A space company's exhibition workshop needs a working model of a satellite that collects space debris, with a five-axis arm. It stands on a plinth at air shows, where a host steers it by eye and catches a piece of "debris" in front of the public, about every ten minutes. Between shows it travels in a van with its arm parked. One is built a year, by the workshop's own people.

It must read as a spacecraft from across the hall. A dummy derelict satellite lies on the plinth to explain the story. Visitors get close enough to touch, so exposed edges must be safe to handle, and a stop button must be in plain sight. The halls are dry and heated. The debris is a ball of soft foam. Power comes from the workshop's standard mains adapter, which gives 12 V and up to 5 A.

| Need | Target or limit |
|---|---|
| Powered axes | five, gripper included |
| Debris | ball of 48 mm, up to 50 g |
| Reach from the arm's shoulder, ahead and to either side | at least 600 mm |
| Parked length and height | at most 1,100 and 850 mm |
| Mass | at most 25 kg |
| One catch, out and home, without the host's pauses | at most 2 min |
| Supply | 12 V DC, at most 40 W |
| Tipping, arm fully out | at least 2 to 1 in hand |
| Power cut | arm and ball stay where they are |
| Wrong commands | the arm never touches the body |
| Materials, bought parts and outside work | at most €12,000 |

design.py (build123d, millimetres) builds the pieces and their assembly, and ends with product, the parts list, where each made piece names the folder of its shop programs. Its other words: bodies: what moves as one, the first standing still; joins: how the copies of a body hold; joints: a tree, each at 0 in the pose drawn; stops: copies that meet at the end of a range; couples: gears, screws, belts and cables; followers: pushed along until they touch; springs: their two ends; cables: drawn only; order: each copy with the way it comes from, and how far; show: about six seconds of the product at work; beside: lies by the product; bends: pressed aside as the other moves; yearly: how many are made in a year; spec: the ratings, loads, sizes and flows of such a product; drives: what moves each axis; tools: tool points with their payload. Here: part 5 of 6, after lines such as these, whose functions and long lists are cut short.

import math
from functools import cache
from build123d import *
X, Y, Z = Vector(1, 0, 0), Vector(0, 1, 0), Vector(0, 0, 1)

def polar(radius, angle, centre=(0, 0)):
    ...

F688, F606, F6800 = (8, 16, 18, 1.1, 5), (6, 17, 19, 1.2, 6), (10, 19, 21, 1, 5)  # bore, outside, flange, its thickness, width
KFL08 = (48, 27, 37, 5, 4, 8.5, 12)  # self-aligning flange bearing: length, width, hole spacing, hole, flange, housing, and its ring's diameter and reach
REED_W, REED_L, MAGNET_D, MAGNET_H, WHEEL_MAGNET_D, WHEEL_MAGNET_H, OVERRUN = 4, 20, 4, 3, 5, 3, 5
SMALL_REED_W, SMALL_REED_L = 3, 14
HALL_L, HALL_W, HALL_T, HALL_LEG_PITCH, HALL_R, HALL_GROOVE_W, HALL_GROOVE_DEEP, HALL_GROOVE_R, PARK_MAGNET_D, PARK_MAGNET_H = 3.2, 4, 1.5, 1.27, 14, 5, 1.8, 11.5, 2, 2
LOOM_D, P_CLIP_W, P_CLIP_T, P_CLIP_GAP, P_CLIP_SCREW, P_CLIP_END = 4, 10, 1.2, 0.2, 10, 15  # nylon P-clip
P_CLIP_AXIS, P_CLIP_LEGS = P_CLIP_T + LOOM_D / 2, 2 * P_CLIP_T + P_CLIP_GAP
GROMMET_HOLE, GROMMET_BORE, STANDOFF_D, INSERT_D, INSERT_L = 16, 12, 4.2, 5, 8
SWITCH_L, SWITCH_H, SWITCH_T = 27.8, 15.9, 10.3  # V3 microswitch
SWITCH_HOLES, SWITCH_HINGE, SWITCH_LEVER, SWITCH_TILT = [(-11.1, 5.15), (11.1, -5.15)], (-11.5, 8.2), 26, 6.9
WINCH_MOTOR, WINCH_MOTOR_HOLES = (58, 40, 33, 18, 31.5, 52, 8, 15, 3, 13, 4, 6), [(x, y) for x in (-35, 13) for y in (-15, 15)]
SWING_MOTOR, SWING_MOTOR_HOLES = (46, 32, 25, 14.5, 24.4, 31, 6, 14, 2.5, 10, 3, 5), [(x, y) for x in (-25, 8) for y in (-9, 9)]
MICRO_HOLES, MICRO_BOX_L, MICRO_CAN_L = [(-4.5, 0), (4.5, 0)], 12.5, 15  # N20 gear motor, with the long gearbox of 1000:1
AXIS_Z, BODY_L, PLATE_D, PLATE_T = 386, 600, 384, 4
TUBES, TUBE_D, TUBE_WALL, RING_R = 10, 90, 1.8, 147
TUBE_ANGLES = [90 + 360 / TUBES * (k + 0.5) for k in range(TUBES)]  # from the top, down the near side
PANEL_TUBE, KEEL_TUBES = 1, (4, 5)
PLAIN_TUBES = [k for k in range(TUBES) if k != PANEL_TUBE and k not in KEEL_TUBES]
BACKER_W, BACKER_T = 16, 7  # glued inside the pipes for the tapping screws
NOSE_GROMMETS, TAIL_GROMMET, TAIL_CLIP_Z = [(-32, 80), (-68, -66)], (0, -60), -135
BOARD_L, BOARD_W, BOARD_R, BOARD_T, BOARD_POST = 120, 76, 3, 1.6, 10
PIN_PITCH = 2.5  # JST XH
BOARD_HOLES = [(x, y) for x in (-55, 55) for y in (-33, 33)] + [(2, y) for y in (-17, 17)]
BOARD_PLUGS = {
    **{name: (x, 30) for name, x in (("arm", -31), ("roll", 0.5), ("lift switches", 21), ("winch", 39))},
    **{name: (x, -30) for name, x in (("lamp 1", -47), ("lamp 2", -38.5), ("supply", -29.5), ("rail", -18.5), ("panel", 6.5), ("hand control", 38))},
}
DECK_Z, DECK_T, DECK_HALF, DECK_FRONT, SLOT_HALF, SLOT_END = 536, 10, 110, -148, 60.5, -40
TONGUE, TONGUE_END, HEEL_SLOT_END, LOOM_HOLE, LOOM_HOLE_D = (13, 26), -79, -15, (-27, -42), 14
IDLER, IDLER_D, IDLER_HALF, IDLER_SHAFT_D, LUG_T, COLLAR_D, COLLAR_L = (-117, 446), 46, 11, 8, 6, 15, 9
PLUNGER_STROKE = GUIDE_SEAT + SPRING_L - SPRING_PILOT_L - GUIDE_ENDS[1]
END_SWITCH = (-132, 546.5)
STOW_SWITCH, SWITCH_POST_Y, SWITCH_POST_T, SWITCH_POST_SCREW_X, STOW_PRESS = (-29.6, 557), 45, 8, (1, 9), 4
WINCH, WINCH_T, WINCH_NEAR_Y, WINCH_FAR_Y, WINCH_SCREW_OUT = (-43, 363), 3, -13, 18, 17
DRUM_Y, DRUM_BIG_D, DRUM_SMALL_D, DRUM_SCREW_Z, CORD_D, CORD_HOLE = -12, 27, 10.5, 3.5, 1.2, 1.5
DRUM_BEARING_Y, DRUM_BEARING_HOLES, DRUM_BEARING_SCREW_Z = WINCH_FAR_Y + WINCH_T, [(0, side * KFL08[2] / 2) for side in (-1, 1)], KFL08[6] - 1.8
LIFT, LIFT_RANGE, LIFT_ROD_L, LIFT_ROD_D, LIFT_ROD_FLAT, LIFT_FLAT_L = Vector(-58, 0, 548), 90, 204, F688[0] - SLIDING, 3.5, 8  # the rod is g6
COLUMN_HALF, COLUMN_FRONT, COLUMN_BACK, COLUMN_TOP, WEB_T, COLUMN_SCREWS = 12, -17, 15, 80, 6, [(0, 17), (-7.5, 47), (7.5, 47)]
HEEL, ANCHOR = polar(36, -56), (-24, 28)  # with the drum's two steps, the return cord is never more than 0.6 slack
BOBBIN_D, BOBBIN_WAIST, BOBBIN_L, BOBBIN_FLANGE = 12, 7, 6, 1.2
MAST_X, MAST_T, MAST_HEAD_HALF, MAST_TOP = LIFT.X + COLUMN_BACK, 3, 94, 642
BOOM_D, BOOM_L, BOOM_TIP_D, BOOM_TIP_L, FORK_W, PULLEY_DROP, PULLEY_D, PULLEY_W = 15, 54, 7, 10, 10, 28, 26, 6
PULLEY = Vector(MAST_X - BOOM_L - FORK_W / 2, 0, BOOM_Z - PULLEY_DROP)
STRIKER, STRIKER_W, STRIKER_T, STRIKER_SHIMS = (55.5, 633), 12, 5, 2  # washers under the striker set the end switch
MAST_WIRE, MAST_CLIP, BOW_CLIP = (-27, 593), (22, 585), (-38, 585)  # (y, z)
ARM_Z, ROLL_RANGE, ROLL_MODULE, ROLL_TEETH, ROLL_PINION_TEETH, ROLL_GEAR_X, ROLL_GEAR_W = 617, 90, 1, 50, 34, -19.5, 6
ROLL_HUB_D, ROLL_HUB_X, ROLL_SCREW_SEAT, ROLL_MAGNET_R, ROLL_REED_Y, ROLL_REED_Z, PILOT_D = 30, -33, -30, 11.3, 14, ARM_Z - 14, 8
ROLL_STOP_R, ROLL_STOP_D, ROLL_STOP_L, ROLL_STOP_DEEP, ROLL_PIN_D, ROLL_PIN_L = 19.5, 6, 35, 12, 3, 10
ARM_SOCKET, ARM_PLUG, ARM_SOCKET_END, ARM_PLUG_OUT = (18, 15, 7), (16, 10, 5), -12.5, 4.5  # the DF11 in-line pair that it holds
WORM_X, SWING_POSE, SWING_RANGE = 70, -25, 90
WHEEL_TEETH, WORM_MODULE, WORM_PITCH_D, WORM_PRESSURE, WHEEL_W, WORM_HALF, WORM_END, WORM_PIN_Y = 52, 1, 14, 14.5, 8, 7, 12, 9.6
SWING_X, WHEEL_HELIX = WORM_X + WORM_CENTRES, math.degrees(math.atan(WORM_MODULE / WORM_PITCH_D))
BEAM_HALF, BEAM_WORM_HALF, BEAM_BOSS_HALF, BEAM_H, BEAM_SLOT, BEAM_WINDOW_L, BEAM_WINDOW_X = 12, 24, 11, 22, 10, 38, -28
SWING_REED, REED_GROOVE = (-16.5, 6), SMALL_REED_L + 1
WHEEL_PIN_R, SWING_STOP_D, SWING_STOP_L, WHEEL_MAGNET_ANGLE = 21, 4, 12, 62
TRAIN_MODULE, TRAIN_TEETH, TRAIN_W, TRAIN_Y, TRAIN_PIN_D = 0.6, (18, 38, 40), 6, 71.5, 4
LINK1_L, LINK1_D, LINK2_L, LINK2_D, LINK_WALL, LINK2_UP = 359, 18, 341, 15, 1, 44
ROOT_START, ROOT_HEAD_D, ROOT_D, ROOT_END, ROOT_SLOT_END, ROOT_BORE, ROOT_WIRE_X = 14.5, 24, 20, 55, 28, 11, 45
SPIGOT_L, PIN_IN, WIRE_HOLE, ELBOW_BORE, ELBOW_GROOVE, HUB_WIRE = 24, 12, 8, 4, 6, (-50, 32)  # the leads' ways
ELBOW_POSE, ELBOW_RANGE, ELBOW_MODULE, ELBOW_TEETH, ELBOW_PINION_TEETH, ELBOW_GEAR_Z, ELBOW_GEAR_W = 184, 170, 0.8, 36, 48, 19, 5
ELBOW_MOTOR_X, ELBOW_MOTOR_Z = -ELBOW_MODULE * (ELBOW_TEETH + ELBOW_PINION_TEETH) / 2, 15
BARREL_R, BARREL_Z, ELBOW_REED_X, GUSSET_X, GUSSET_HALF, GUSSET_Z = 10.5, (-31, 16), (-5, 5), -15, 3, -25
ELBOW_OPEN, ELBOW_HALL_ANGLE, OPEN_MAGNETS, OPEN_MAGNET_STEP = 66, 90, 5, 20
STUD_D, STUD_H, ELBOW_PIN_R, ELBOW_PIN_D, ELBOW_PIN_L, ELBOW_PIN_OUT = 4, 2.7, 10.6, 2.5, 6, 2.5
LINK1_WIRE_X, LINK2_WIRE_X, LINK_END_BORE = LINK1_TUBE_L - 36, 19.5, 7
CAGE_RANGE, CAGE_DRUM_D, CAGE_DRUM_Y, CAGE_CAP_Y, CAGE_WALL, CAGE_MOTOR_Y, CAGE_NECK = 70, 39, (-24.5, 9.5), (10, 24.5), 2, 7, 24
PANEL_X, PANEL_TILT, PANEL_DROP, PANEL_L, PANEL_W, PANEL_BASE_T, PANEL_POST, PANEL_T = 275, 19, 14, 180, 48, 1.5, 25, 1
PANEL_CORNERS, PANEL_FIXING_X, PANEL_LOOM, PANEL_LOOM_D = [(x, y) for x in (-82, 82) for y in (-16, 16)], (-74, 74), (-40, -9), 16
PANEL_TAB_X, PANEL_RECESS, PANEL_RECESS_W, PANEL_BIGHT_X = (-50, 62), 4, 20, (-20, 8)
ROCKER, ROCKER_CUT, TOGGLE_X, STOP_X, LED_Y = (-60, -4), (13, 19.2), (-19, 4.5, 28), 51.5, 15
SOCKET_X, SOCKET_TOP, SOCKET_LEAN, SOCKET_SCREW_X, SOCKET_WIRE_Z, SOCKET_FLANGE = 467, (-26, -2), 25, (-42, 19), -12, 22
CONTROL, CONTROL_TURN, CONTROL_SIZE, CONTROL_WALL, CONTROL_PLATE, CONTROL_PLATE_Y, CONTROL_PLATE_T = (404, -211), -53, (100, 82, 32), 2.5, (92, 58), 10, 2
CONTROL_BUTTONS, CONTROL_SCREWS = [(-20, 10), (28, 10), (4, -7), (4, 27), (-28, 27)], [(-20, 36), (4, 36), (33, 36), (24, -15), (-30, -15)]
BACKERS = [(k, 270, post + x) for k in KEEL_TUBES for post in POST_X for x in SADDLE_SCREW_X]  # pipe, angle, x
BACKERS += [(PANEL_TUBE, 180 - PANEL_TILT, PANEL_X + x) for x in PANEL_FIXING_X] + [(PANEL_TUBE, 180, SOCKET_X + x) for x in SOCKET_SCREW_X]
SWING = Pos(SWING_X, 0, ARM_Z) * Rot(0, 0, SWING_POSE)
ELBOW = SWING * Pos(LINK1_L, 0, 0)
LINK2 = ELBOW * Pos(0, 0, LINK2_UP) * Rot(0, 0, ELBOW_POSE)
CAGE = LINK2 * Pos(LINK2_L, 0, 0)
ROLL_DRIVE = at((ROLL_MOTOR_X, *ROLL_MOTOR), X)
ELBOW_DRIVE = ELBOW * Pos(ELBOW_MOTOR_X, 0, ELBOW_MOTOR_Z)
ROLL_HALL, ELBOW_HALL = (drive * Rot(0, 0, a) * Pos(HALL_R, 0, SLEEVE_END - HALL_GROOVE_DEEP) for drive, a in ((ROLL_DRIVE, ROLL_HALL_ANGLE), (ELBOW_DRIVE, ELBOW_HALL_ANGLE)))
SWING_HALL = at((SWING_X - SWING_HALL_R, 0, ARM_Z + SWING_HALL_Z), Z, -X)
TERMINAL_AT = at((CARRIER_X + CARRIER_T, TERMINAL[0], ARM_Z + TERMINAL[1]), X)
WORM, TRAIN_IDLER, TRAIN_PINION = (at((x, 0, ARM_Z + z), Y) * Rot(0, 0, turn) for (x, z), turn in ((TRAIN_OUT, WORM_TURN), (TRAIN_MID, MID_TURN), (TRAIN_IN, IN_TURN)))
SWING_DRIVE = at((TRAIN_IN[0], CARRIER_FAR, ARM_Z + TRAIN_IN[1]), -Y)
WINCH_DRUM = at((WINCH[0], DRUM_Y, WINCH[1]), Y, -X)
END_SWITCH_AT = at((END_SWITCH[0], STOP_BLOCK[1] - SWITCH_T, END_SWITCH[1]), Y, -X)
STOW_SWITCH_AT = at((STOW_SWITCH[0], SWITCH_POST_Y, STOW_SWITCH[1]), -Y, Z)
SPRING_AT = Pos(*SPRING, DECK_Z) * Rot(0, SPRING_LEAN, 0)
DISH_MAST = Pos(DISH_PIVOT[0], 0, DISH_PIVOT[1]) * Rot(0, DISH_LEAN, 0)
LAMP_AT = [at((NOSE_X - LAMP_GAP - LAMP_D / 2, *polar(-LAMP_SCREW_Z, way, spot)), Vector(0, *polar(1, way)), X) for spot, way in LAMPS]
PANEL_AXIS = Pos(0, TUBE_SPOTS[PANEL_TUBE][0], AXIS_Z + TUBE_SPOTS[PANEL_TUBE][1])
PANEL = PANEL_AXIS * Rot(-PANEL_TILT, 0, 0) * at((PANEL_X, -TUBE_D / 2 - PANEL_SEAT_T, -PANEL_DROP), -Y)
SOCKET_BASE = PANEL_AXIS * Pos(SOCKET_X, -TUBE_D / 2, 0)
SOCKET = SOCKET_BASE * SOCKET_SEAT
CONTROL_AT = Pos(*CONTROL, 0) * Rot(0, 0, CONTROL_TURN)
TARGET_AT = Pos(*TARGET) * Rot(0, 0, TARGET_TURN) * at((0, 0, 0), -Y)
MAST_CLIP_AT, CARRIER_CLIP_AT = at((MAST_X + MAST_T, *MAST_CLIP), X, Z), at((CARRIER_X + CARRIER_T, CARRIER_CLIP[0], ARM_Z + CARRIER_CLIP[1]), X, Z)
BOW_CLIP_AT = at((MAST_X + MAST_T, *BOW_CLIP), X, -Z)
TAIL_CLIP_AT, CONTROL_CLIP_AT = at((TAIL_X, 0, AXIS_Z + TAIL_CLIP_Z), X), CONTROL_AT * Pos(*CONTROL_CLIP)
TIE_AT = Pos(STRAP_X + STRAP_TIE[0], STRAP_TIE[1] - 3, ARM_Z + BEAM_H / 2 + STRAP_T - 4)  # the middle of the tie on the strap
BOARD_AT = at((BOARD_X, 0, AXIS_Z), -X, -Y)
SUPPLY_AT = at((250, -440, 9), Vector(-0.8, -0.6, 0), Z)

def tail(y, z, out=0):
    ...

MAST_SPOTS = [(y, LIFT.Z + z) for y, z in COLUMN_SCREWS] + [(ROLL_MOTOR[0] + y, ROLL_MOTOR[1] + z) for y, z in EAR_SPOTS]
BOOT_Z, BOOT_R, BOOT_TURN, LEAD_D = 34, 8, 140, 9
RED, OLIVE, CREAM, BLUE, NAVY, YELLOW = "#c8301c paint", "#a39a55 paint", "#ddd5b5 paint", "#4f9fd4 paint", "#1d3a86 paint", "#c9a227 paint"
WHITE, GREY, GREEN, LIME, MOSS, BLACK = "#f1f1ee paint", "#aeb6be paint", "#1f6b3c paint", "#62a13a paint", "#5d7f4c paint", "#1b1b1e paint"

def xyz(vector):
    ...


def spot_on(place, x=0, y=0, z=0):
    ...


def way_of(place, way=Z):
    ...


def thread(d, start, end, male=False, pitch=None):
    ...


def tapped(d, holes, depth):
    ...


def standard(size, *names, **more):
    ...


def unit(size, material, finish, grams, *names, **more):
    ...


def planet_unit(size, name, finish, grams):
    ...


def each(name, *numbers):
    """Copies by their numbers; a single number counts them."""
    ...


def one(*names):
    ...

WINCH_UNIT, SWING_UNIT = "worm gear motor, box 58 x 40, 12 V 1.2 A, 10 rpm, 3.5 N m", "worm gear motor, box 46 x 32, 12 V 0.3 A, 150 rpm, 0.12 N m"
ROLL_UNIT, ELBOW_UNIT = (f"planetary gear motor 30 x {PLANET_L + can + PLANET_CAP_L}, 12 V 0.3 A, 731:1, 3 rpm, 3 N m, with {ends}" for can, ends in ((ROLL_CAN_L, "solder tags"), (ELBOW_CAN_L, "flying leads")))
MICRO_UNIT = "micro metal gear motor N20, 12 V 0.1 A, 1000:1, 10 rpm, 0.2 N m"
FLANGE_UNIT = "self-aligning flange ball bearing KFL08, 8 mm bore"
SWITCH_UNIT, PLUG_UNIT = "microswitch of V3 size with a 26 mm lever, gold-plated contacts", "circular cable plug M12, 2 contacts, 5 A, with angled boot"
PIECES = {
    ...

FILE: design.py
    **standard(f"ISO2338 {ROLL_STOP_D}x{ROLL_STOP_L}", "Roll stop", finish="stainless steel"),
    **standard(f"ISO2338 {ROLL_PIN_D}x{ROLL_PIN_L}", "Roll pin", finish="stainless steel"),
    **standard(f"ISO2338 {SWING_STOP_D}x{SWING_STOP_L}", "Swing stop", finish="stainless steel"),
    **standard(f"ISO2338 {ELBOW_PIN_D}x{ELBOW_PIN_L}", "Elbow pin", finish="stainless steel"),
    **standard("DIN6799 5", "Plunger clip"),
    **standard("DIN6799 6", "Elbow clip"),
    **standard(f"STANDOFF M3x{BOARD_POST}", "Board standoff"),
    **standard(f"STANDOFF M3x{PANEL_POST}", "Panel standoff"),
    **standard(f"INSERT M4x{INSERT_L}", "Plug insert", "Dish insert"),
    **standard("MAGNET 2x2", "Park magnet"),
    **standard("MAGNET 4x3", "Roll magnet", "Elbow magnet", "Open magnet"),
    **standard("MAGNET 5x3", "Swing magnet"),
    **standard("SWITCH rocker", "Rocker"),
    **standard("LED 5", "Lamp", finish="clear"),
    **standard("LED 5", "Power lamp", finish="red plastic"),
    **standard("LED 3", "Drive lamp", finish="red plastic"),
    **unit("slotted pan head screw ISO 1580 M5 x 12", "steel", "zinc steel", 3, "Wear screw", threads=[thread(5, (0, 0, 0), (0, 0, -12), True)]),
    **unit("large washer ISO 7093 M4, 12 x 1", "steel", "zinc steel", 0.8, "Roll washer"),
    **unit("large washer ISO 7093 M3, 9 x 0.8", "steel", "zinc steel", 0.35, "Worm washer"),
    **unit("toothed lock washer DIN 6797 M6, 11 x 0.7", "steel", "nickel", 0.3, "Toggle washer"),
    **unit("slotted spring pin ISO 8752 2 x 10", "spring steel", "oiled spring steel", 0.15, "Worm pin"),
    **unit("slotted spring pin ISO 8752 2 x 16", "spring steel", "oiled spring steel", 0.24, "Link 2 pin"),
    **unit("slotted spring pin ISO 8752 3 x 18", "spring steel", "oiled spring steel", 0.6, "Link 1 pin"),
    **unit("slotted spring pin ISO 8752 3 x 20", "spring steel", "oiled spring steel", 0.66, "Root pin"),
    **unit("thin panel nut M6x0.75, hexagon 8", "brass", "nickel", 0.5, "Toggle nut", threads=[thread(6, (0, 0, 0), (0, 0, 2), pitch=0.75)]),
    **unit("thin panel nut M7x0.75, hexagon 10", "brass", "nickel", 0.8, "Button nut", threads=[thread(7, (0, 0, 0), (0, 0, 2), pitch=0.75)]),
    **unit("flanged ball bearing F688ZZ, 8 x 16 x 5", "bearing steel", "steel", 1.5, "Idler inner ring", "Lift inner ring", "Swing inner ring", "Elbow inner ring"),
    **unit("flanged ball bearing F688ZZ, 8 x 16 x 5", "bearing steel", "steel", 3, "Idler outer ring", "Lift outer ring", "Swing outer ring", "Elbow outer ring"),
    **unit("flanged ball bearing F606ZZ, 6 x 17 x 6", "bearing steel", "steel", 2, "Worm inner ring"),
    **unit("flanged ball bearing F606ZZ, 6 x 17 x 6", "bearing steel", "steel", 4.5, "Worm outer ring"),
    **unit("flanged ball bearing F6800ZZ, 10 x 19 x 5", "bearing steel", "steel", 2, "Roll inner ring"),
    **unit("flanged ball bearing F6800ZZ, 10 x 19 x 5", "bearing steel", "steel", 4, "Roll outer ring"),
    **unit(FLANGE_UNIT, "bearing steel", "steel", 5.5, "Drum inner ring", threads=[thread(3, (KFL08[6] / 2, 0, DRUM_BEARING_SCREW_Z), (F688[0] / 2, 0, DRUM_BEARING_SCREW_Z))]),
    **unit(FLANGE_UNIT, "zinc alloy", "zinc alloy", 26, "Drum bearing"),
    **unit("sintered bronze bush 4 x 8 x 4", "sintered bronze SINT-A50, oil-soaked", "bronze", 1, "Worm bush"),
    **unit(WINCH_UNIT, "zinc alloy", "zinc alloy", 230, "Winch gearbox", threads=tapped(WINCH_MOTOR[10], WINCH_MOTOR_HOLES, WINCH_MOTOR[11])),
    **unit(WINCH_UNIT, "steel", "nickel", 160, "Winch motor"),
    **unit(WINCH_UNIT, "steel", "steel", 18.7, "Winch shaft"),
    **unit(SWING_UNIT, "zinc alloy", OLIVE, 95, "Swing gearbox", threads=tapped(SWING_MOTOR[10], SWING_MOTOR_HOLES, SWING_MOTOR[11])),
    **unit(SWING_UNIT, "steel", OLIVE, 52, "Swing motor"),
    **unit(SWING_UNIT, "steel", "steel", 8.6, "Swing motor shaft"),
    **planet_unit(ROLL_UNIT, "Roll", BLACK, 80),
    **planet_unit(ELBOW_UNIT, "Elbow", "chrome", 55),
    **unit(MICRO_UNIT, "brass", "brass", 9.5, "Cage motor", threads=tapped(1.6, MICRO_HOLES, 2)),
    **unit(MICRO_UNIT, "steel", "steel", 0.7, "Cage motor shaft"),
    **unit(SWITCH_UNIT, "pbt", "#d8481c plastic", 6.1, "End switch"),
    **unit(SWITCH_UNIT, "pbt", "black plastic", 6.1, "Stow switch"),
    **unit(SWITCH_UNIT, "stainless steel 304", "stainless steel", 0.62, "End switch lever", "Stow switch lever"),
    **unit("moulded reed switch 20 x 4 x 4, normally closed, 1 A 20 W", "pbt", "black plastic", 0.6, "Roll reed", "Elbow reed"),
    **unit("moulded reed switch 14 x 3 x 3, normally closed, 0.5 A 10 W", "pbt", "black plastic", 0.25, "Swing reed"),
    **unit("unipolar Hall switch DRV5023AJ, flat TO-92, 3.3 V, open drain 30 mA", "epoxy", "black plastic", 0.1, "Hall switch"),
    **unit("reversing toggle switch M6, two poles, sprung to centre off, gold-plated contacts, 1 A", "brass", "nickel", 5.3, "Toggle", threads=[thread(6, (0, 0, -PANEL_T), (0, 0, 5), True, 0.75)]),
    **unit("latching push switch M7, normally closed, 5 A", "brass", "red plastic", 3, "Stop button", threads=[thread(7, (0, 0, -PANEL_T), (0, 0, 3), True, 0.75)]),
    **unit("push button M7, changeover, gold-plated contacts, 1 A", "brass", "nickel", 3, "Control button", threads=[thread(7, (0, 0, -CONTROL_PLATE_T), (0, 0, 3), True, 0.75)]),
    **unit("circular flange socket M12, 2 pins, 5 A", "aluminium", OLIVE, 7, "Socket", threads=[thread(12, (0, 0, 4), (0, 0, 8), True, 0.75)]),
    **unit(PLUG_UNIT, "aluminium", "#a9a27a paint", 11, "Supply plug", threads=[thread(12, (0, 0, 4), (0, 0, 8), pitch=0.75)]),
    **unit(PLUG_UNIT, "PVC", "#e8e6dc plastic", 2, "Supply boot"),
    **unit("DC line socket 5.5 x 2.1, 5 A, for a 12 V 5 A mains adapter", "PVC", "black plastic", 10, "Line socket"),
    **unit("keyed wire-to-wire crimp connector DF11, 2 x 7 poles at 2 mm, 2 A", "pa66", "black plastic", 1.2, "Arm socket", "Arm plug"),
    **unit("rubber grommet for a 16 mm hole, 16 x 12, 4 mm panel", "rubber", "black rubber", 1.5, "Grommet"),
    **unit("silicone sleeve 3 x 4, cut to length", "silicone", "white rubber", 0.4, "Shaft liner"),
    **unit("silicone sleeve 5 x 6, cut to length", "silicone", "#ddd5b5 rubber", 0.07, "Small sleeve"),
    **unit("silicone sleeve 5 x 6, cut to 3.5 mm", "silicone", "#ddd5b5 rubber", 0.04, "Link end sleeve"),
    **unit("silicone sleeve 4 x 7, cut to length", "silicone", "white rubber", 0.25, "Cage buffer"),
    **unit("silicone sleeve 7 x 8, cut to length", "silicone", "#ddd5b5 rubber", 0.04, "Large sleeve"),
    **unit("silicone sleeve 7 x 8, cut to 6 mm", "silicone", "#ddd5b5 rubber", 0.09, "Root sleeve"),
    **unit("silicone sleeve 12 x 14, cut to length", "silicone", "black rubber", 0.6, "Deck sleeve"),
    **unit("rubber buffer 17 x 27, stud M4", "rubber", "#d6a520 rubber", 8, "Buffer", threads=[thread(4, (0, 0, 0), (0, 0, -8), True)]),
    **unit("cable tie 2.5 x 160, nylon, 80 N", "pa66", "natural white nylon", 0.45, "Cable tie", flexible=True),
    **unit("cable tie 2.5 x 100, nylon, 80 N", "pa66", "natural white nylon", 0.15, "Lead tie", flexible=True),
    **unit("nylon P-clip 4 mm, 10 wide, M4, black", "pa6", "black plastic", 0.55, "Cable clip", flexible=True),
}

BODIES = {
    "frame": one("Nose plate"),
    "winch": one("Winch shaft", "Winch drum", "Drum set screw", "Drum inner ring", "Ring set screw"),
    "idler": one("Idler") + each("Idler outer ring", 2),
    "plunger": one("Plunger", "Plunger head", "Plunger clip", "Spring"),
    "end switch": one("End switch lever"),
    "stow switch": one("Stow switch lever"),

    "mast": one("Column", "Lift rod", "Rod set screw", "Roll stop", "Mast dowel", "Mast plate", "Striker", "Striker screw", "Boom", "Boom screw", "Pulley fork", "Fork washer", "Fork screw", "Pulley pin")
    + one("Roll sleeve", "Roll gearbox", "Roll motor", "Roll motor end", "Cable tie", "Small sleeve", "Cable clip", "Clip washer", "Clip screw")
    + each("Striker shim", STRIKER_SHIMS) + each("Lift inner ring", 2) + each("Spacer", 2) + each("Mast screw", len(MAST_SPOTS)) + each("Motor screw", 4) + each("Roll outer ring", 2) + each("Roll reed", 2)
    + each("Cord bobbin", 2) + each("Bobbin screw", 2) + ["Cable clip-5", "Clip washer-5", "Clip screw-4", "Hall switch-1"],
    "boom pulley": one("Boom pulley"),
    "roll pinion": one("Roll motor shaft", "Roll pinion", "Roll set screw", "Park magnet"),
    "carrier": one("Roll gear", "Roll washer", "Roll shaft screw", "Roll magnet", "Carrier", "Corner screw", "Worm bush", "Terminal block", "Arm socket", "Arm plug", "Swing gearbox", "Swing motor", "Train pin", "Gear cover", "Beam", "Strap", "Strap screw", "Lead tie")
    + ["Cable clip-2", "Clip washer-2", "Clip screw-2", "Hall switch-2"] + each("Terminal screw", 2) + each("Roll pin", 2) + each("Roll inner ring", 2) + each("Carrier screw", 4) + each("Swing motor screw", 4) + each("Cover screw", 4) + each("Swing reed", 2) + each("Worm outer ring", 2) + each("Swing outer ring", 2),
    "train pinion": one("Swing motor shaft", "Train pinion"),
    "train idler": one("Train idler"),
    "worm": one("Worm rod", "Worm", "Worm pin", "Worm washer", "Worm screw", "Train wheel") + each("Worm inner ring", 2),
    "link 1": one("Worm wheel", "Swing pin", "Swing washer", "Swing screw", "Link root", "Link 1 tube", "Elbow plug", "Elbow plug screw", "Elbow bracket", "Clamp screw")
    + one("Elbow sleeve", "Elbow gearbox", "Elbow motor", "Elbow motor end", "Sleeve screw", "Root sleeve", "Large sleeve") + ["Cable tie-2", "Park magnet-2", "Hall switch-3"] + each("Swing stop", 2)
    + each("Swing magnet", 2) + each("Swing inner ring", 2) + each("Spacer", 3, 4) + each("Root pin", 2) + each("Link 1 pin", 2) + each("Motor screw", 5, 6, 7, 8) + each("Elbow reed", 2) + each("Elbow outer ring", 2),
    "elbow pinion": one("Elbow motor shaft", "Elbow pinion", "Elbow set screw") + each("Open magnet", OPEN_MAGNETS),
    "link 2": one("Elbow gear", "Elbow clip", "Elbow hub", "Link end", "Link 2 tube", "Cage drum", "Cage lid", "Cage motor", "Cage buffer", "Shaft liner", "Link end sleeve") + ["Hoop-2", "Guard-2", "Small sleeve-2"]
    + each("Elbow inner ring", 2) + each("Elbow magnet", 2) + each("Elbow pin", 2) + each("Hub screw", 2) + each("Link 2 pin", 2) + each("Cage motor screw", 2) + each("Lid screw", 2) + each("Rung", 5, 6, 7, 8) + each("Spoke", 3, 4),
    "jaw": one("Cage motor shaft", "Cage cap", "Cage hub", "Cage set screw", "Hoop", "Guard") + each("Rung", 4) + each("Spoke", 1, 2, 5),
}

TUBE_COPIES = [{PANEL_TUBE: "Panel tube-1", KEEL_TUBES[0]: "Keel tube-1", KEEL_TUBES[1]: "Keel tube-2"}.get(k) or f"Tube-{PLAIN_TUBES.index(k) + 1}" for k in range(TUBES)]


def joined(how, pieces, *others):
    """Each piece to one other, or to the one of the same rank."""
    return [[piece, others[k % len(others)], how] for k, piece in enumerate(pieces)]


# Set screws, the posts' studs and the screws in shaft ends, arm and motors have medium thread locker, which is no join here
JOINS = [
    *joined("glue", each("Base pad", 2), *each("Base disc", 2)),
    *[[f"{name}-{2 * k + n}", tube, "glue"] for k, tube in enumerate(TUBE_COPIES) for name in ("Strip", "Plug") for n in (1, 2)],
    *joined("glue", each("Backer", len(BACKERS)), *[TUBE_COPIES[k] for k, *_ in BACKERS]),
    *joined("glue", each("Rib", 2), "Keel-1"),
    *joined("press", each("Plug insert", 2 * TUBES) + one("Dish insert"), *each("Plug", 2 * TUBES), "Dish socket-1"),
    *joined("press", each("Board standoff", len(BOARD_HOLES)), "Board door-1"),
    *joined("weld", each("Lug", 2), "Near cheek-1", "Far cheek-1"),
    ["Plunger head-1", "Plunger-1", "press"],
    ["Spring guide-1", "Deck-1", "press"],
    ["Cleat-1", "Nose plate-1", "glue"],
    ["Deck sleeve-1", "Deck-1", "press"],
    *joined("press", each("Idler outer ring", 2), "Idler-1"),
    *joined("glue", one("Dish knuckle", "Dish socket"), "Dish mast-1"),
    *joined("glue", each("Feed leg", 3), "Dish-1"),
    *joined("glue", each("Feed leg", 3), "Feed-1"),
    *joined("glue", each("Lamp", 2), *each("Lamp cup", 2)),
    ["Probe rod-1", "Probe hinge-1", "glue"],
    *joined("press", each("Lift outer ring", 2), *each("Bearing block", 2)),
    *joined("press", one("Roll stop", "Mast dowel"), "Column-1"),
    ["Pulley pin-1", "Pulley fork-1", "press"],
    *joined("tie", each("Cable tie", 2), "Roll motor-1", "Elbow motor-1"),
    *joined("press", each("Roll outer ring", 2), "Column-1"),
    ["Roll magnet-1", "Roll gear-1", "glue"],
    *joined("press", each("Roll pin", 2), "Roll gear-1"),
    *joined("glue", each("Roll reed", 2), "Mast plate-1"),
    *joined("press", one("Train pin", "Worm bush"), "Carrier-1"),
    *joined("glue", each("Swing reed", 2), "Beam-1"),
    ["Worm pin-1", "Worm-1", "press"],
    ["Worm pin-1", "Worm rod-1", "press"],
    *joined("press", each("Worm outer ring", 2) + each("Swing outer ring", 2), "Beam-1"),
    *joined("glue", each("Swing magnet", 2), "Worm wheel-1"),
    *joined("press", each("Swing stop", 2), "Worm wheel-1"),
    *joined("glue", each("Park magnet", 2), "Roll pinion-1", "Worm wheel-1"),
    *joined("glue", each("Open magnet", OPEN_MAGNETS), "Elbow pinion-1"),
    *joined("glue", each("Hall switch", 3), "Roll sleeve-1", "Beam-1", "Elbow sleeve-1"),
    *joined("press", each("Root pin", 2), "Link root-1"),
    *joined("press", each("Root pin", 2), "Worm wheel-1"),
    *joined("glue", one("Link root", "Elbow plug"), "Link 1 tube-1"),
    *joined("press", each("Link 1 pin", 2), "Link root-1", "Elbow plug-1"),
    ["Elbow sleeve-1", "Elbow bracket-1", "clamp"],
    *joined("glue", each("Elbow reed", 2), "Elbow bracket-1"),
    *joined("press", each("Elbow outer ring", 2), "Elbow bracket-1"),
    *joined("glue", each("Elbow magnet", 2), "Elbow gear-1"),
    *joined("press", each("Elbow pin", 2), "Elbow gear-1"),
    *joined("glue", one("Link end", "Cage drum"), "Link 2 tube-1"),
    *joined("press", each("Link 2 pin", 2), "Link 2 tube-1"),
    ["Shaft liner-1", "Elbow gear-1", "press"],
    *joined("press", each("Small sleeve", 2) + one("Root sleeve", "Large sleeve", "Link end sleeve", "Cage buffer"), *one("Mast plate", "Elbow hub", "Link root", "Link 1 tube", "Link end", "Cage drum")),
    *joined("glue", each("Spoke", 4), "Cage cap-1", "Cage cap-1", "Cage drum-1", "Cage drum-1"),
    *joined("solder", ["Guard-1"] + each("Rung", 4) + each("Spoke", 1, 2, 5), "Hoop-1"),
    *joined("solder", ["Guard-2"] + each("Rung", 5, 6, 7, 8) + each("Spoke", 3, 4), "Hoop-2"),
    *joined("press", each("Panel standoff", 4), "Panel base-1"),
    ["Rocker-1", "Panel cover-1", "snap"],
    *joined("glue", one("Power lamp") + each("Drive lamp", 3), "Panel cover-1"),
    *joined("glue", one("Module spigot", "Module hatch") + each("Module rail", 2) + each("Handrail", 2) + each("Halo stay", 6), "Module-1"),
    *joined("solder", each("Halo stay", 6), "Halo-1"),
    ["Tail sensor-1", "Tail plate-1", "glue"],
    ["Bin-1", TUBE_COPIES[-1], "glue"],
    ["Bin cap-1", "Bin-1", "glue"],
    *joined("glue", one("Target ring", "Target dish", "Aerial") + each("Wing", 2), "Target shell-1"),
]


def hinge(name, on, moves, place, axis=Z, **more):
    return {"name": name, "type": "hinge", "on": on, "moves": moves, "at": xyz(place.position), "axis": xyz(way_of(place, axis)), **more}


def lever(name, place, pressed):
    return hinge(name, "frame", name, place * Pos(*SWITCH_HINGE, SWITCH_T / 2), -Z, range=[-pressed, SWITCH_SWING - pressed])


SWITCH_SWING, WINCH_RATIO = 6.8, 5.55
# Each drive runs only while its switch is held. The board frees the roll only at the top of the lift, and the swing only there and with the elbow open.
# It lets the elbow fold only while the swing is parked, and the lift lower only while roll and swing are both parked.
# The raised arm can still be steered down to the pipes, with the roll past 40 and the swing near its end on that side; there it stalls at some 15 N.
JOINTS = [
    hinge("lift", "frame", "mast", Pos(LIFT), -Y, range=[0, LIFT_RANGE]),
    hinge("roll", "mast", "carrier", Pos(0, 0, ARM_Z), X, range=[-ROLL_RANGE, ROLL_RANGE], after={"lift": LIFT_RANGE}),
    hinge("swing", "carrier", "link 1", SWING, range=[-SWING_RANGE - SWING_POSE, SWING_RANGE - SWING_POSE], after={"lift": LIFT_RANGE, "elbow": ELBOW_OPEN}),
    hinge("elbow", "link 1", "link 2", ELBOW, range=[0, ELBOW_RANGE]),
    hinge("cage", "link 2", "jaw", CAGE, Y, range=[0, CAGE_RANGE], after={"elbow": 60}),
    hinge("winch", "frame", "winch", WINCH_DRUM),
    hinge("idler", "frame", "idler", Pos(IDLER[0], 0, IDLER[1]), Y),
    hinge("boom pulley", "mast", "boom pulley", Pos(PULLEY), Y),
    hinge("roll pinion", "mast", "roll pinion", ROLL_DRIVE),
    hinge("worm", "carrier", "worm", WORM),
    hinge("train idler", "carrier", "train idler", TRAIN_IDLER),
    hinge("train pinion", "carrier", "train pinion", TRAIN_PINION),
    hinge("elbow pinion", "link 1", "elbow pinion", ELBOW_DRIVE),
    {**hinge("plunger", "frame", "plunger", SPRING_AT, -Z, range=[0, PLUNGER_STROKE]), "type": "slide"},
    lever("end switch", END_SWITCH_AT, 0),
    lever("stow switch", STOW_SWITCH_AT, STOW_PRESS),
]

# The hoisting cord's lever changes from 64 to 86 mm, so the winch's ratio is the mean of its 499 degrees for 90; the cord turns idler and pulley too
COUPLES = [
    {"follows": "winch", "drive": "lift", "ratio": WINCH_RATIO, "cable": True},
    {"follows": "roll pinion", "drive": "roll", "ratio": -ROLL_TEETH / ROLL_PINION_TEETH, "between": one("Roll pinion", "Roll gear")},
    {"follows": "worm", "drive": "swing", "ratio": WHEEL_TEETH, "between": one("Worm", "Worm wheel")},
    {"follows": "train idler", "drive": "worm", "ratio": -TRAIN_TEETH[2] / TRAIN_TEETH[1], "between": one("Train idler", "Train wheel")},
    {"follows": "train pinion", "drive": "train idler", "ratio": -TRAIN_TEETH[1] / TRAIN_TEETH[0], "between": one("Train pinion", "Train idler")},
    {"follows": "elbow pinion", "drive": "elbow", "ratio": -ELBOW_TEETH / ELBOW_PINION_TEETH, "between": one("Elbow pinion", "Elbow gear")},
]

# Without power, worm gears hold lift and swing, and their gearheads hold roll, elbow and cage: the 731:1 turns back from 3.3 N m, and the roll's sees 1.7.
# The peaks are what the current limits allow: a tenth over the motors' ratings for roll, swing and elbow, a seventh under it for the cage.
# The winch is held to 0.4 of its rating, 100 N of cord. That gives 6.4 N m or more against the 4.6 of arm and payload, and closes the mast on the stop block with under 130 N.
DRIVES = [
    {"joint": "lift", "by": one("Winch gearbox", "Winch shaft"), "rated": 6, "peak": 6.4, "speed": 11},
    {"joint": "roll", "by": one("Roll gearbox", "Roll motor shaft"), "rated": 4.2, "peak": 4.6, "speed": 12},
    {"joint": "swing", "by": one("Swing gearbox", "Swing motor shaft"), "rated": 3.5, "peak": 3.9, "speed": 7},
    {"joint": "elbow", "by": one("Elbow gearbox", "Elbow motor shaft"), "rated": 2.1, "peak": 2.3, "speed": 24},
    {"joint": "cage", "by": one("Cage motor", "Cage motor shaft"), "rated": 0.17, "peak": 0.17, "speed": 45},
]


def cable(d, finish, *runs, bend=3.4):
    """Each run is a body and corner points on it. The corners are rounded, to bend diameters."""
    stops = [(body, Vector(point)) for body, *points in runs for point in points]
    through = [[stops[0][0], xyz(stops[0][1]), xyz((stops[1][1] - stops[0][1]).normalized())]]
    for (_, before), (body, corner), (_, after) in zip(stops, stops[1:], stops[2:]):
        way_in, way_out = (corner - before).normalized(), (after - corner).normalized()
        back = bend * d * math.tan(math.radians(way_in.get_angle(way_out)) / 2)
        through += [[body, xyz(corner - way_in * back), xyz(way_in)], [body, xyz(corner + way_out * back), xyz(way_out)]]
    return {"d": d, "finish": finish, "through": through + [[stops[-1][0], xyz(stops[-1][1]), xyz((stops[-1][1] - stops[-2][1]).normalized())]]}


def twin(d, finish, apart, *runs):
    """Two wires side by side."""
    return [cable(d, finish, *[(body, *[Vector(point) + Vector(apart) * side for point in points]) for body, *points in runs]) for side in (-0.5, 0.5)]


def points_on(place, *points):
    return [spot_on(place, *point) for point in points]


def wrapped(body, centre, y, radius, *angles):
    """A cord's way round a wheel whose axis lies along y."""
    turn = math.copysign(90, angles[-1] - angles[0])
    upright = lambda x, z, y=0: xyz((x, y, z))
    return [[body, upright(*polar(radius + CORD_D / 2, a, centre), y), upright(*polar(1, a + turn))] for a in angles]


def from_board(plug, end, pins=0):
    """Forward through the rear rib as far as end, from so many pins off the plug's middle. The lead hangs in a bight, so that the board can be drawn out and unplugged."""
    pin = spot_on(BOARD_AT * Pos(*BOARD_PLUGS[plug], BOARD_T), pins * PIN_PITCH)
    y, z = 0.8 * pin.Y, AXIS_Z + 0.6 * (pin.Z - AXIS_Z)
    return [pin, pin - 18 * X, *[Vector(x, y, z - drop) for x, drop in ((540, 0), (500, 0), (470, BIGHT), (410, BIGHT), (380, 0), (end, 0))]]


def to_nose(plug, grommet, y, z, x, out, pins=0):
    """From the board through a grommet of the nose plate, y and z off its middle."""
    y, z = NOSE_GROMMETS[grommet][0] + y, AXIS_Z + NOSE_GROMMETS[grommet][1] + z
    return [*from_board(plug, 108, pins), (x, y, z), (out, y, z)]


def to_lamp(place, aside, *points):
    """Two wires, each from its pin of the plug to its lead of the lamp."""
    way = lambda side: [Vector(point) + (Y * PIN_PITCH / 2 if Vector(point).X > 100 else aside) * side for point in points]
    return [cable(1.4, WHITE_PVC, ("frame", *way(side), spot_on(place, 2 * side, 0, -4.5))) for side in (-1, 1)]


def through_deck(x, y, top):
    return [(LOOM_HOLE[0] + x, LOOM_HOLE[1] + y, z) for z in (DECK_Z - 28, top)]


def in_clip(place, *along):
    return [spot_on(place, 0, y, P_CLIP_AXIS) for y in along]


def into_panel(y, *inside):
    """From the core across the panel's pipe; y is off the holes' middle, along the pipe."""
    x = PANEL_X + PANEL_LOOM[0] + y
    return [(x, *polar(40, TUBE_ANGLES[PANEL_TUBE], (0, AXIS_Z))), spot_on(PANEL_AXIS, x), *points_on(PANEL, *inside)]


BIGHT, PANEL_BIGHT = 63, 36
WHITE_PVC, BLACK_PVC, RED_PVC, CORD = "#e8e6dc plastic", "black plastic", "red plastic", "#3a3128 plastic"
BOOT_END = SOCKET * Pos(0, -BOOT_R, BOOT_Z) * Rot(BOOT_TURN, 0, 0) * Pos(0, BOOT_R, 0)
LINK1_EXIT = ROOT_END + LINK1_WIRE_X - LINK1_L  # from the elbow axis
KEYS = CONTROL_AT * Pos(0, 0, CONTROL_SIZE[2] - 15)  # the level of the buttons' tags
REED_X = MAST_X + MAST_T + REED_W / 2
HEEL_AT, ANCHOR_AT = ((LIFT.X + x, LIFT.Z + z) for x, z in (HEEL, ANCHOR))
BOBBIN_Y = COLUMN_HALF - WEB_T - BOBBIN_L / 2
COMMON_TAG, CLOSED_TAG, OPEN_TAG = (-9, -SWITCH_H / 2 - 7.5), (SWITCH_L / 2 + 7.5, 4.5), (SWITCH_L / 2 + 7.5, -1.5)
HALL_LEAD_D, HALL_LEG_X = 1.5, HALL_L / 2 + 0.8
BOW_Y = -84  # the leads to the mast bow out sideways so far, with the length that a quarter turn of the lift takes


def from_arm_plug(aside, drop):
    return points_on(TERMINAL_AT, *[(aside, ARM_SOCKET_END - ARM_PLUG_OUT - down, ARM_SOCKET[2] / 2) for down in (0, drop)])


def along_link_1(z):
    """From the arm's plug to the strap, over the beam, under the swing axis, and inside link 1 to the elbow."""
    tied = points_on(TIE_AT, (-19, -25 + z, -29), (-12, 0, z - 1), (13, 0, z - 1), (17, 4, 10 + z), (17, 39 + z, 10 + z), (16 + z, 39 + z, -28))
    root = points_on(SWING, (0, z, -18), (ROOT_WIRE_X - 1.5, z, -19), (ROOT_WIRE_X + 0.3, z, 1), (ROOT_WIRE_X + 15, -3, z))
    inside = points_on(ELBOW, (LINK1_EXIT - 30, -3, z), (LINK1_EXIT - 4, -1, z), (LINK1_EXIT + 8, 26, z))
    return ("carrier", *from_arm_plug(z - 4, 9), *tied), ("link 1", *root, *inside)


def hall_lead(place, strip, *runs):
    """A lead that is stripped at a point by its Hall switch, and its three cores from there to the legs."""
    body, fork = runs[-1][0], spot_on(place, *strip)
    cores = [cable(0.6, BLACK_PVC, (body, fork, spot_on(place, HALL_LEG_X, k * HALL_LEG_PITCH, HALL_T / 2))) for k in (-1, 0, 1)]
    return [cable(HALL_LEAD_D, BLACK_PVC, *runs, (body, fork)), *cores]


def bowed(x, y, z):
    """The outer corners of a thin lead's bow between deck and mast."""
    return [(x, BOW_Y + y, DECK_Z + 26), (x, BOW_Y + y, z)]


# Supply: a 12 V 5 A mains adapter at the line socket; white lead, flange socket, then the board's 3 A fuse.
# Rail +12 V, 1.7 A with all five drives stalled: from that fuse through the rocker and the latching stop button, which cuts all drives; wires of 0.5 mm2, VH plugs.
# Rail +3.3 V, 20 mA: from a regulator on the board, for the switches, three Hall switches and the gates of the interlocks.
# Four motors hang on bridges on the board, which limit their current and brake them at rest. Their switches carry only signals:
#   lift, 0.49 A up and 0.33 A down: two buttons of the hand control, up through the end switch, down through the stow switch and only when parked; winch lead on a VH plug
#   roll, 0.33 A: two buttons of the hand control, live only while the end switch is pressed; roll motor lead; roll reed leads
#   swing, 0.33 A: toggle 1, live only while the end switch is pressed and the elbow open; arm loom, arm plug, swing motor and swing reed leads
#   elbow, 0.33 A: toggle 2, which folds an open elbow shut only with the swing parked; arm loom, arm plug, elbow lead to the reeds and on to the motor
# Roll, swing and elbow each have two normally closed reeds in the motor's line, with back-off diodes on the board.
# Hall switches, each on a lead of three cores: 1, roll parked, to the roll's plug; 2, swing parked, and 3, elbow open, to the arm plug. A broken lead locks the move.
# The cage's motor runs against its buffer behind 100 ohms, 0.086 A: toggle 3; arm loom, arm plug, cage lead through the hollow elbow shaft.
# Lamps, 19 mA each: the hand control's fifth button, through resistors on the board. The panel's lamps show the rail, swing parked, elbow open and roll parked.
# The panel's loom has 13 cores of 0.14 mm2, the arm's 14 and the hand control's 9 thin-walled ones of 0.08 mm2; the thin single wires are 0.14 mm2.
# No two kinds of lead have the same plug. Their contacts are crimped, threaded through the grommets and only then pushed into their housings.
# There are no brakes and no encoders: the operator steers by eye.
CABLES = [
    {
        "d": CORD_D, "finish": CORD,  # hoisting cord: braided Dyneema, which breaks at 1.5 kN, and at 600 N in a bare knot; 100 N at the winch's current limit
        "through": [*wrapped("mast", ANCHOR_AT, BOBBIN_Y, BOBBIN_WAIST / 2, 200, 290, 380), *wrapped("mast", (PULLEY.X, PULLEY.Z), 0, PULLEY_D / 2 - 2, 15, 70, 120, 171), *wrapped("frame", IDLER, 0, IDLER_D / 2 - 2.5, 171, 205, 235, 260), *wrapped("winch", WINCH, 0, DRUM_BIG_D / 2, 60, 0)],
    },
    {
        "d": CORD_D, "finish": CORD,  # return cord: the same braid with a spliced eye; it pulls the arm back over its dead centre, with 165 N at the lowering limit
        "through": [*wrapped("mast", HEEL_AT, BOBBIN_Y, BOBBIN_WAIST / 2, 0, 90, 177), *wrapped("winch", WINCH, 8, DRUM_SMALL_D / 2, 175, 230, 290)],
    },
    cable(LEAD_D, WHITE_PVC, ("frame", *points_on(BOOT_END, (0, 0, 0), (0, 0, 60)), (465, -245, 355), (452, -260, 248), (426, -280, 152), (393, -300, 67), (350, -345, LEAD_D / 2), *points_on(SUPPLY_AT, (0, 0, -50), (0, 0, 0))), bend=8),
    *twin(1.8, RED_PVC, (1.3, 1.3, 1.3), ("frame", *points_on(SOCKET_BASE, (0, -23, -8.5), (0, -17, SOCKET_WIRE_Z), (0, 40, SOCKET_WIRE_Z)), *reversed(into_panel(5)), *reversed(from_board("supply", 330)))),
    cable(5.6, BLACK_PVC, ("frame", *from_board("panel", 300), *into_panel(0, (*PANEL_LOOM, -10), (*PANEL_LOOM, 6)))),
    *twin(1.8, RED_PVC, 1.9 * way_of(PANEL, Y), ("frame", *from_board("rail", 290), *into_panel(-5, *[(PANEL_LOOM[0] - 5, PANEL_LOOM[1], z) for z in (-10, 6)], (ROCKER[0] + 2.5, ROCKER[1] - 3.5, 10)))),
    *twin(1.8, RED_PVC, 1.9 * way_of(PANEL, Y), ("frame", *points_on(PANEL, (ROCKER[0], ROCKER[1] + 3.5, 9), (ROCKER[0] + 10, 9, 5), (STOP_X - 14, 9, 5), (STOP_X - 2.7, 0, 10)))),
    cable(2.4, BLACK_PVC, ("frame", *points_on(PANEL, (*PANEL_LOOM, 6), (*PANEL_LOOM, 14), (TOGGLE_X[0] - 4.7, -2.4, 11))), bend=2),
    *twin(1.4, WHITE_PVC, (1.1, 0, 1.1), ("frame", *points_on(PANEL, (TOGGLE_X[0], -2.4, 11), *[(x, y, 5) for x, y in zip(sorted(2 * PANEL_BIGHT_X), (-10, -PANEL_BIGHT, -PANEL_BIGHT, -10))], (TOGGLE_X[1], -2.4, 11)))),
    *[wire for a, b in zip((STOP_X, *TOGGLE_X[::-1]), TOGGLE_X[::-1]) for wire in twin(1.4, RED_PVC, 4.8 * way_of(PANEL, Y), ("frame", *points_on(PANEL, (a - 3, 0, 10.5), ((a + b) / 2, 0, 5), (b + 4.7, 0, 11))))],
    *[wire for x, y in ((ROCKER[0], 0.5), *[(x, 2.4) for x in TOGGLE_X]) for wire in twin(1, BLACK_PVC, 2.5 * X, ("frame", *points_on(PANEL, (x, LED_Y, 20), (x, LED_Y, 6), (x, y, 10))))],
    cable(
        LOOM_D, WHITE_PVC,
        ("frame", *points_on(BOARD_AT, *[(*BOARD_PLUGS["hand control"], z) for z in (BOARD_T, 56)]), *[spot_on(tail(*TAIL_GROMMET, x)) for x in (-64, 26)], *in_clip(TAIL_CLIP_AT, 18, -62)),
        ("frame", (602, 0, 140), (612, -70, 55), (604, -130, 2), (540, -165, 2), *in_clip(CONTROL_CLIP_AT, 60, -10), spot_on(KEYS, *CONTROL_BUTTONS[1])),
    ),
    *[cable(1.5, RED_PVC, ("frame", *points_on(KEYS, a, ((a[0] + b[0]) / 2, (a[1] + b[1]) / 2, -6), b))) for a, b in zip([CONTROL_BUTTONS[k] for k in (1, 2, 0, 4)], [CONTROL_BUTTONS[k] for k in (2, 0, 4, 3)])],
    *to_lamp(LAMP_AT[0], Vector(0.7, 0, 0.7), *to_nose("lamp 1", 1, -2, 2, 20, -15), (-15, -128, 342), (-20, -114, 415)),
    *to_lamp(LAMP_AT[1], Vector(0.7, 0.7, 0), *to_nose("lamp 2", 1, 2, -2, 30, -15), spot_on(LAMP_AT[1], z=-24)),
    *twin(1.8, RED_PVC, 1.9 * Y, ("frame", *to_nose("winch", 0, 0, -3.8, 22, -16), (WINCH[0] + 10.4, -32.5, 462))),
    cable(1, BLACK_PVC, ("frame", *to_nose("lift switches", 0, 3.4, -3.2, 30, -14, -2), (-14, 57.4, 500), (END_SWITCH[0] + 9, 57.4, 516), spot_on(END_SWITCH_AT, *COMMON_TAG, SWITCH_T / 2))),
    cable(1, BLACK_PVC, ("frame", *to_nose("lift switches", 0, 4, -2.2, 31, -15, -1), (-15, 56.2, 499), (END_SWITCH[0] - 28, 56.2, 516), *[spot_on(END_SWITCH_AT, CLOSED_TAG[0] + x, CLOSED_TAG[1], SWITCH_T / 2) for x in (7, 0)])),
    cable(1, BLACK_PVC, ("frame", *to_nose("lift switches", 0, 1.8, -1.6, 32, -16), (-16, 55, 498), (END_SWITCH[0] - 27, 55, 515), *[spot_on(END_SWITCH_AT, OPEN_TAG[0] + x, OPEN_TAG[1], SWITCH_T / 2) for x in (6, 0)])),
    cable(1, BLACK_PVC, ("frame", *to_nose("lift switches", 0, -3.4, -3.2, 34, -20, 1), *through_deck(4.4, 1.8, 548), (-9, -20, 548), (-9, 26, 548), spot_on(STOW_SWITCH_AT, *COMMON_TAG, SWITCH_T / 2 + 2.4))),
    cable(1, BLACK_PVC, ("frame", *to_nose("lift switches", 0, -4, -2.2, 35, -21, 2), *through_deck(3.6, 2.8, 549), (-10, -20, 549), (-10, 26, 549), *[spot_on(STOW_SWITCH_AT, *CLOSED_TAG, SWITCH_T / 2 + z) for z in (10, 2.4)])),
    # The leads to the mast stay close behind its plate, 14 or more from the plane in which the carrier rolls
    *[
        cable(1.2, BLACK_PVC, ("frame", *to_nose("roll", 0, 4.2, 0.6 + 1.3 * k, 50 + k, -24 + k, k - 0.5), *through_deck(1.3 * k - 1, 4.4, 562)), ("mast", *bowed(-27 + 1.3 * k, 8, 588), *end))
        for k, end in (
            *[(side, [(-27 + 1.3 * side, side * ROLL_REED_Y, 588), (REED_X + 2, side * ROLL_REED_Y, ROLL_REED_Z - 8)]) for side in (-1, 1)],
            (0, [(-27, -20, 588), (REED_X, -20, 600), (REED_X, -20, ARM_Z), (REED_X, -ROLL_REED_Y, ARM_Z + 3)]),
        )
    ],
    *hall_lead(ROLL_HALL, (7, 0, HALL_T / 2), ("frame", *to_nose("roll", 0, -0.9, -1, 46, -27, 2.5), *through_deck(-0.5, 1.2, 560)), ("mast", *bowed(-23, 6, 586), spot_on(ROLL_HALL, 20, 0, HALL_T / 2))),
    cable(1.2, BLACK_PVC, ("mast", *[(REED_X, side * ROLL_REED_Y, z) for side, z in ((-1, ROLL_REED_Z + REED_L / 2), (-1, ARM_Z + 11), (1, ARM_Z + 11), (1, ROLL_REED_Z + REED_L / 2))])),
    *twin(1.2, BLACK_PVC, (0.9, 0.9, 0.9), ("frame", *to_nose("roll", 0, -4.2, 0.6, 42, -31, -3), *through_deck(-4.2, 0, 564)), ("mast", *bowed(-31, 10, 590), (-30, *MAST_WIRE), (-60, *MAST_WIRE), (-84, -34, 602), *points_on(ROLL_DRIVE, (6, -22, -97), (7, -1, -97)))),
    # The arm loom: two clips hold it flat on the mast plate. From there it loops under the roll gear to the carrier's clip, with the length for 90 degrees each way
    cable(
        LOOM_D, BLACK_PVC, ("frame", *to_nose("arm", 0, 0, 3.2, 26, -25), *through_deck(1.5, -3, 556)),
        ("mast", (-32, BOW_Y, 557), *in_clip(BOW_CLIP_AT, BOW_Y - BOW_CLIP[0]), *in_clip(MAST_CLIP_AT, -66)),
        ("carrier", spot_on(CARRIER_CLIP_AT, -15, -62, P_CLIP_AXIS), *in_clip(CARRIER_CLIP_AT, -22, 48.5), *points_on(TERMINAL_AT, *[(x, y, ARM_SOCKET[2] / 2) for x, y in ((26.5, 18), (0, 18), (0, ARM_SOCKET_END + ARM_SOCKET[1]))])),
        bend=3.3,
    ),
    *twin(1.2, BLACK_PVC, (0.9, 0.9, 0.9), ("carrier", *from_arm_plug(6, 7), (6, -24, ARM_Z - 18), (6, 44, ARM_Z - 18), (6, 68, ARM_Z + 32), (6, 93.5, ARM_Z + 33), spot_on(SWING_DRIVE, -70.5, 8, -12.5))),
    *[
        cable(1.2, BLACK_PVC, ("carrier", *from_arm_plug(3 + 1.3 * k, 10), (16, -18 + 2 * k, ARM_Z - 21), *[(x, k * SWING_REED[1], ARM_Z - BEAM_H / 2 - 0.7) for x in (36, SWING_X + SWING_REED[0] + end)]))
        for k, end in ((-1, 1 - SMALL_REED_L / 2), (0, SMALL_REED_L / 2 - 1), (1, 1 - SMALL_REED_L / 2))
    ],
    cable(1, BLACK_PVC, ("carrier", *[(SWING_X + SWING_REED[0] + SMALL_REED_L / 2 - 1, side * SWING_REED[1], ARM_Z - BEAM_H / 2 - 0.5) for side in (-1, 1)])),
    *hall_lead(SWING_HALL, (HALL_LEG_X - 0.3, 0, 3.5), ("carrier", *from_arm_plug(0, 6), *points_on(TIE_AT, (-19, -20, -26), (-11, 1.6, -1.2), (10, 1.6, -1.2), (19, 6, 3.2)), *points_on(SWING_HALL, (14, 0, 9), (HALL_LEG_X - 0.6, 0, 9)))),
    *hall_lead(ELBOW_HALL, (7, 0, HALL_T / 2), *along_link_1(-0.3), ("link 1", *points_on(ELBOW_HALL, (14, 0, -16), (14, 0, HALL_T / 2)))),
    cable(2.4, WHITE_PVC, *along_link_1(1.7), ("link 1", *points_on(ELBOW, (ELBOW_MOTOR_X, 26, -14), (ELBOW_REED_X[0], BARREL_R + 2.5, -20), (ELBOW_REED_X[0], BARREL_R + 2.5, BARREL_Z[1] - REED_L)))),
    cable(1, BLACK_PVC, ("link 1", *points_on(ELBOW, *[(x, BARREL_R + REED_W + out, BARREL_Z[1] - 1) for x, out in zip((-5, -5, 5, 5), (0, 4, 4, 0))]))),
    *twin(
        1.2, WHITE_PVC, 1.3 * way_of(ELBOW, Y),
        ("link 1", *points_on(ELBOW, (ELBOW_REED_X[1], BARREL_R + 2, BARREL_Z[1] - REED_L), (ELBOW_REED_X[1], BARREL_R + 4, -26))),
        ("link 1", *points_on(ELBOW_DRIVE, (0, 23, -36), (-17, 15, -26), (-20.5, 4, -26), (-20.5, 0, -77), (-15, 0, -77))),
    ),
    *twin(
        1, WHITE_PVC, (0.6, 0.6, 0.6), *along_link_1(-1.9), ("link 1", *points_on(ELBOW, (ELBOW_MOTOR_X, 29, -22), (0, 16, -42), (0, 0, -42))),
        ("link 2", *points_on(LINK2 * Pos(0, 0, -LINK2_UP), (0, 0, HUB_WIRE[1]), (*polar(16.5, HUB_WIRE[0]), HUB_WIRE[1]), (*polar(17, HUB_WIRE[0]), 39))),
        ("link 2", *points_on(LINK2, (LINK2_WIRE_X - 0.5, -11, 0), (LINK2_WIRE_X + 0.5, -2.4, 0)), *points_on(CAGE, (-16, -2.4, 0), (-11, -21, 0), (-4, -23, 0))),
    ),
]


def put(copies, way=None, travel=40, **more):
    copies = [copies] if isinstance(copies, str) else copies
    return {"put": copies, **({"from": xyz(way), "travel": travel} if way is not None else {}), **more}


def group(name, *steps):
    return {"group": name, "steps": list(steps)}


def bearing(name, n, way):
    return put([f"{name} inner ring-{n}", f"{name} outer ring-{n}"], way, 8)


def cable_clip(n, way, screw=None):
    return [put(name, way, 15) for name in (f"Cable clip-{n}", f"Clip washer-{n}", screw or f"Clip screw-{n}")]


def plugs(first, outward):
    """Every other plug, each with its insert melted in first."""
    return [step for n in range(first, 2 * TUBES + 1, 2) for step in (group(f"plug {n}", put(f"Plug-{n}"), put(f"Plug insert-{n}", outward, 12)), put(f"@plug {n}", X))]


def gear_drive(name, place, screws):
    """A planetary gear motor goes into its sleeve from behind."""
    ahead = way_of(place)
    return [put(f"{name} sleeve-1"), put(one(f"{name} gearbox", f"{name} motor", f"{name} motor end", f"{name} motor shaft"), -ahead, 80), put(screws, ahead, 30)]


L1, L2, ALONG_DRUM = way_of(SWING, X), way_of(LINK2, X), way_of(CAGE, Y)
PANEL_OUT, TARGET_OUT = way_of(PANEL), way_of(TARGET_AT)

BODY_STEPS = [
    put("Nose plate-1"),
    put(each("Grommet", 2), -X, 15),
    *plugs(1, -X), put(each("Plug screw", TUBES), -X),
    put("Keel-1", X), put("Keel screw-1", -X),
    *[step for n in range(1, 5) for step in (group(f"tie {n}", put(f"Tie rod-{n}"), put(f"Inner tie nut-{n}", -X, 25)), put(f"@tie {n}", X))],
    put(each("Tie washer", 4), -X), put(each("Tie nut", 4), -X),
    put("Rib-1", X, 520), put("Rib-2", X, 130),
    *[group(tube, put(tube), *[put(f"Backer-{n}", -X, x + BACKER_W) for n, (j, _, x) in reversed(list(enumerate(BACKERS, 1))) if j == k]) for k, tube in enumerate(TUBE_COPIES) if k not in PLAIN_TUBES],
    *[put(tube if k in PLAIN_TUBES else f"@{tube}", X, 620) for k, tube in enumerate(TUBE_COPIES)],
    *plugs(2, X),
    *[put(f"Strip-{2 * k + n}", Vector(0, *polar(1, TUBE_ANGLES[k] + side * 20)), 80) for k in range(TUBES) for n, side in ((1, -1), (2, 1))],
    put(each("Inner tie nut", 5, 6, 7, 8), X), put("Tail plate-1", X),
    put(each("Plug screw", *range(TUBES + 1, 2 * TUBES + 1)) + ["Keel screw-2", "Grommet-3"] + each("Tie washer", 5, 6, 7, 8), X), put(each("Tie nut", 5, 6, 7, 8), X),
    group("board", put("Board door-1"), put(each("Board standoff", len(BOARD_HOLES)), X, 15), put("Board-1", -X), put(each("Board screw", len(BOARD_HOLES)), -X)),
    put("@board", X), put(each("Door screw", 4), X), *cable_clip(3, X),
    put(one("Front saddle", "Rear saddle"), -Z), put(each("Saddle screw", 8), -Z),
    put(each("Post", 2), -Z, 110), put(each("Base hub", 2), -Z), put(each("Base disc", 2), -Z), put(each("Disc screw", 6), -Z), put(each("Base pad", 2), -Z),
]

NOSE_STEPS = [
    put("Motor bracket-1", -X), put(each("Bracket screw", 2), -X),
    put(one("Winch gearbox", "Winch motor", "Winch shaft"), -Y), put(each("Winch screw", 4), Y),
    put("Winch drum-1", Y), put("Drum set screw-1", -X),
    put("Drum bracket-1", path=[xyz(3.7 * Z), xyz(16 * Y), xyz(-60 * X)]), put(each("Bracket screw", 3, 4), -X),
    put(one("Drum inner ring", "Drum bearing"), Y, 20), put(each("Drum bearing screw", 2), Y, 20), put("Ring set screw-1", -X),
    group("near cheek", put("Near cheek-1"), put("Lug-1", Y)), group("far cheek", put("Far cheek-1"), put("Lug-2", -Y)),
    put("@near cheek", -X), put("@far cheek", -X), put(each("Cheek screw", 6), -X),
    group(
        "deck",
        put("Deck-1"),
        group("near block", put("Bearing block-1"), bearing("Lift", 1, Y)), group("far block", put("Bearing block-2"), bearing("Lift", 2, -Y)),
        group("end switch", put("Stop block-1"), put(one("End switch", "End switch lever"), -Y), put(each("Switch screw", 2), -Y)),
        group("stow switch", put("Switch post-1"), put(one("Stow switch", "Stow switch lever"), -Y), put(each("Switch screw", 3, 4), -Y)),
        *[put(name, Z) for name in ("@near block", "@far block", "@end switch", "@stow switch")],
        put(one("Deck rib", "Buffer", "Deck sleeve") + each("Wear plate", 2), Z), put(each("Post washer", 2), -Z),
        put(each("Block screw", 4) + each("Fitting screw", 4) + each("Post screw", 2), -Z), put(each("Wear screw", 4), Z),
        *[put(name, way_of(SPRING_AT), 90) for name in one("Spring guide", "Spring", "Plunger", "Plunger head")], put("Plunger clip-1", way_of(SPRING_AT, -X), 15),
    ),
    put("@deck", Z), put(each("Deck screw", 4), -Z), put("Cleat-1", Z), put("Rest screw-1", X, 60), put("Rest nut-1", -X),
    group(
        "idler",
        put("Idler-1"), bearing("Idler", 1, -Y), bearing("Idler", 2, Y), put("Idler shaft-1", Y, 130),
        put("Collar-1", -Y, 100), put("Collar-2", Y, 100), put(each("Collar screw", 2), X),
    ),
    put("@idler", -X, 80), put("Idler washer-1", -Y), put("Idler washer-2", Y), put("Idler screw-1", -Y), put("Idler screw-2", Y),
    put("Tray-1", -X), put(each("Tray screw", 2), -X),
    put("Probe post-1", -X), put("Probe hinge-1", -X), put("Probe screw-1", -X), put("Probe rod-1", Y, 15),
    *[
        step
        for n, place in enumerate(LAMP_AT, 1)
        for step in (
            group(f"lamp {n}", put(f"Lamp cup-{n}"), put(f"Lamp-{n}", -way_of(place), 15)),
            put(f"Lamp washer-{n}", -X), put(f"@lamp {n}", -X),
            put(f"Lamp screw-{n}", path=[xyz(-10 * X), xyz(30 * way_of(place))]),
        )
    ],
    group(
        "dish",
        put("Dish knuckle-1"), put("Dish mast-1", -way_of(DISH_MAST)), put("Dish socket-1", -way_of(DISH_MAST)),
        put("Dish insert-1", -X), put("Dish-1", -X), put("Dish screw-1", -X), put(each("Feed leg", 3), -X), put("Feed-1", -X),
    ),
    put("@dish", -X, 60), put("Knuckle screw-1", -Y), put("Knuckle nut-1", Y),
]

# Each jaw is soldered and painted before its spokes are glued into the nylon.
CAGE_STEPS = [
    put("Cage drum-1"), put("Cage buffer-1", ALONG_DRUM),
    put(one("Cage motor", "Cage motor shaft"), -ALONG_DRUM), put(each("Cage motor screw", 2), ALONG_DRUM), put("Cage lid-1", -ALONG_DRUM), put(each("Lid screw", 2), -ALONG_DRUM),
    group("jaw", put("Hoop-1"), put(each("Spoke", 2), -L2), put(each("Rung", 4), L2), put("Spoke-5", L2), put("Guard-1", ALONG_DRUM), put("Cage cap-1", -L2, 50)),
    put("Cage hub-1", ALONG_DRUM), put("@jaw", ALONG_DRUM, 60), put("Cage set screw-1", -L2, 60),
    group("fixed jaw", put("Hoop-2"), put(each("Spoke", 3, 4), L2), put(each("Rung", 5, 6, 7, 8), -L2, 10), put("Guard-2", ALONG_DRUM)), put("@fixed jaw", -L2, 60),
]
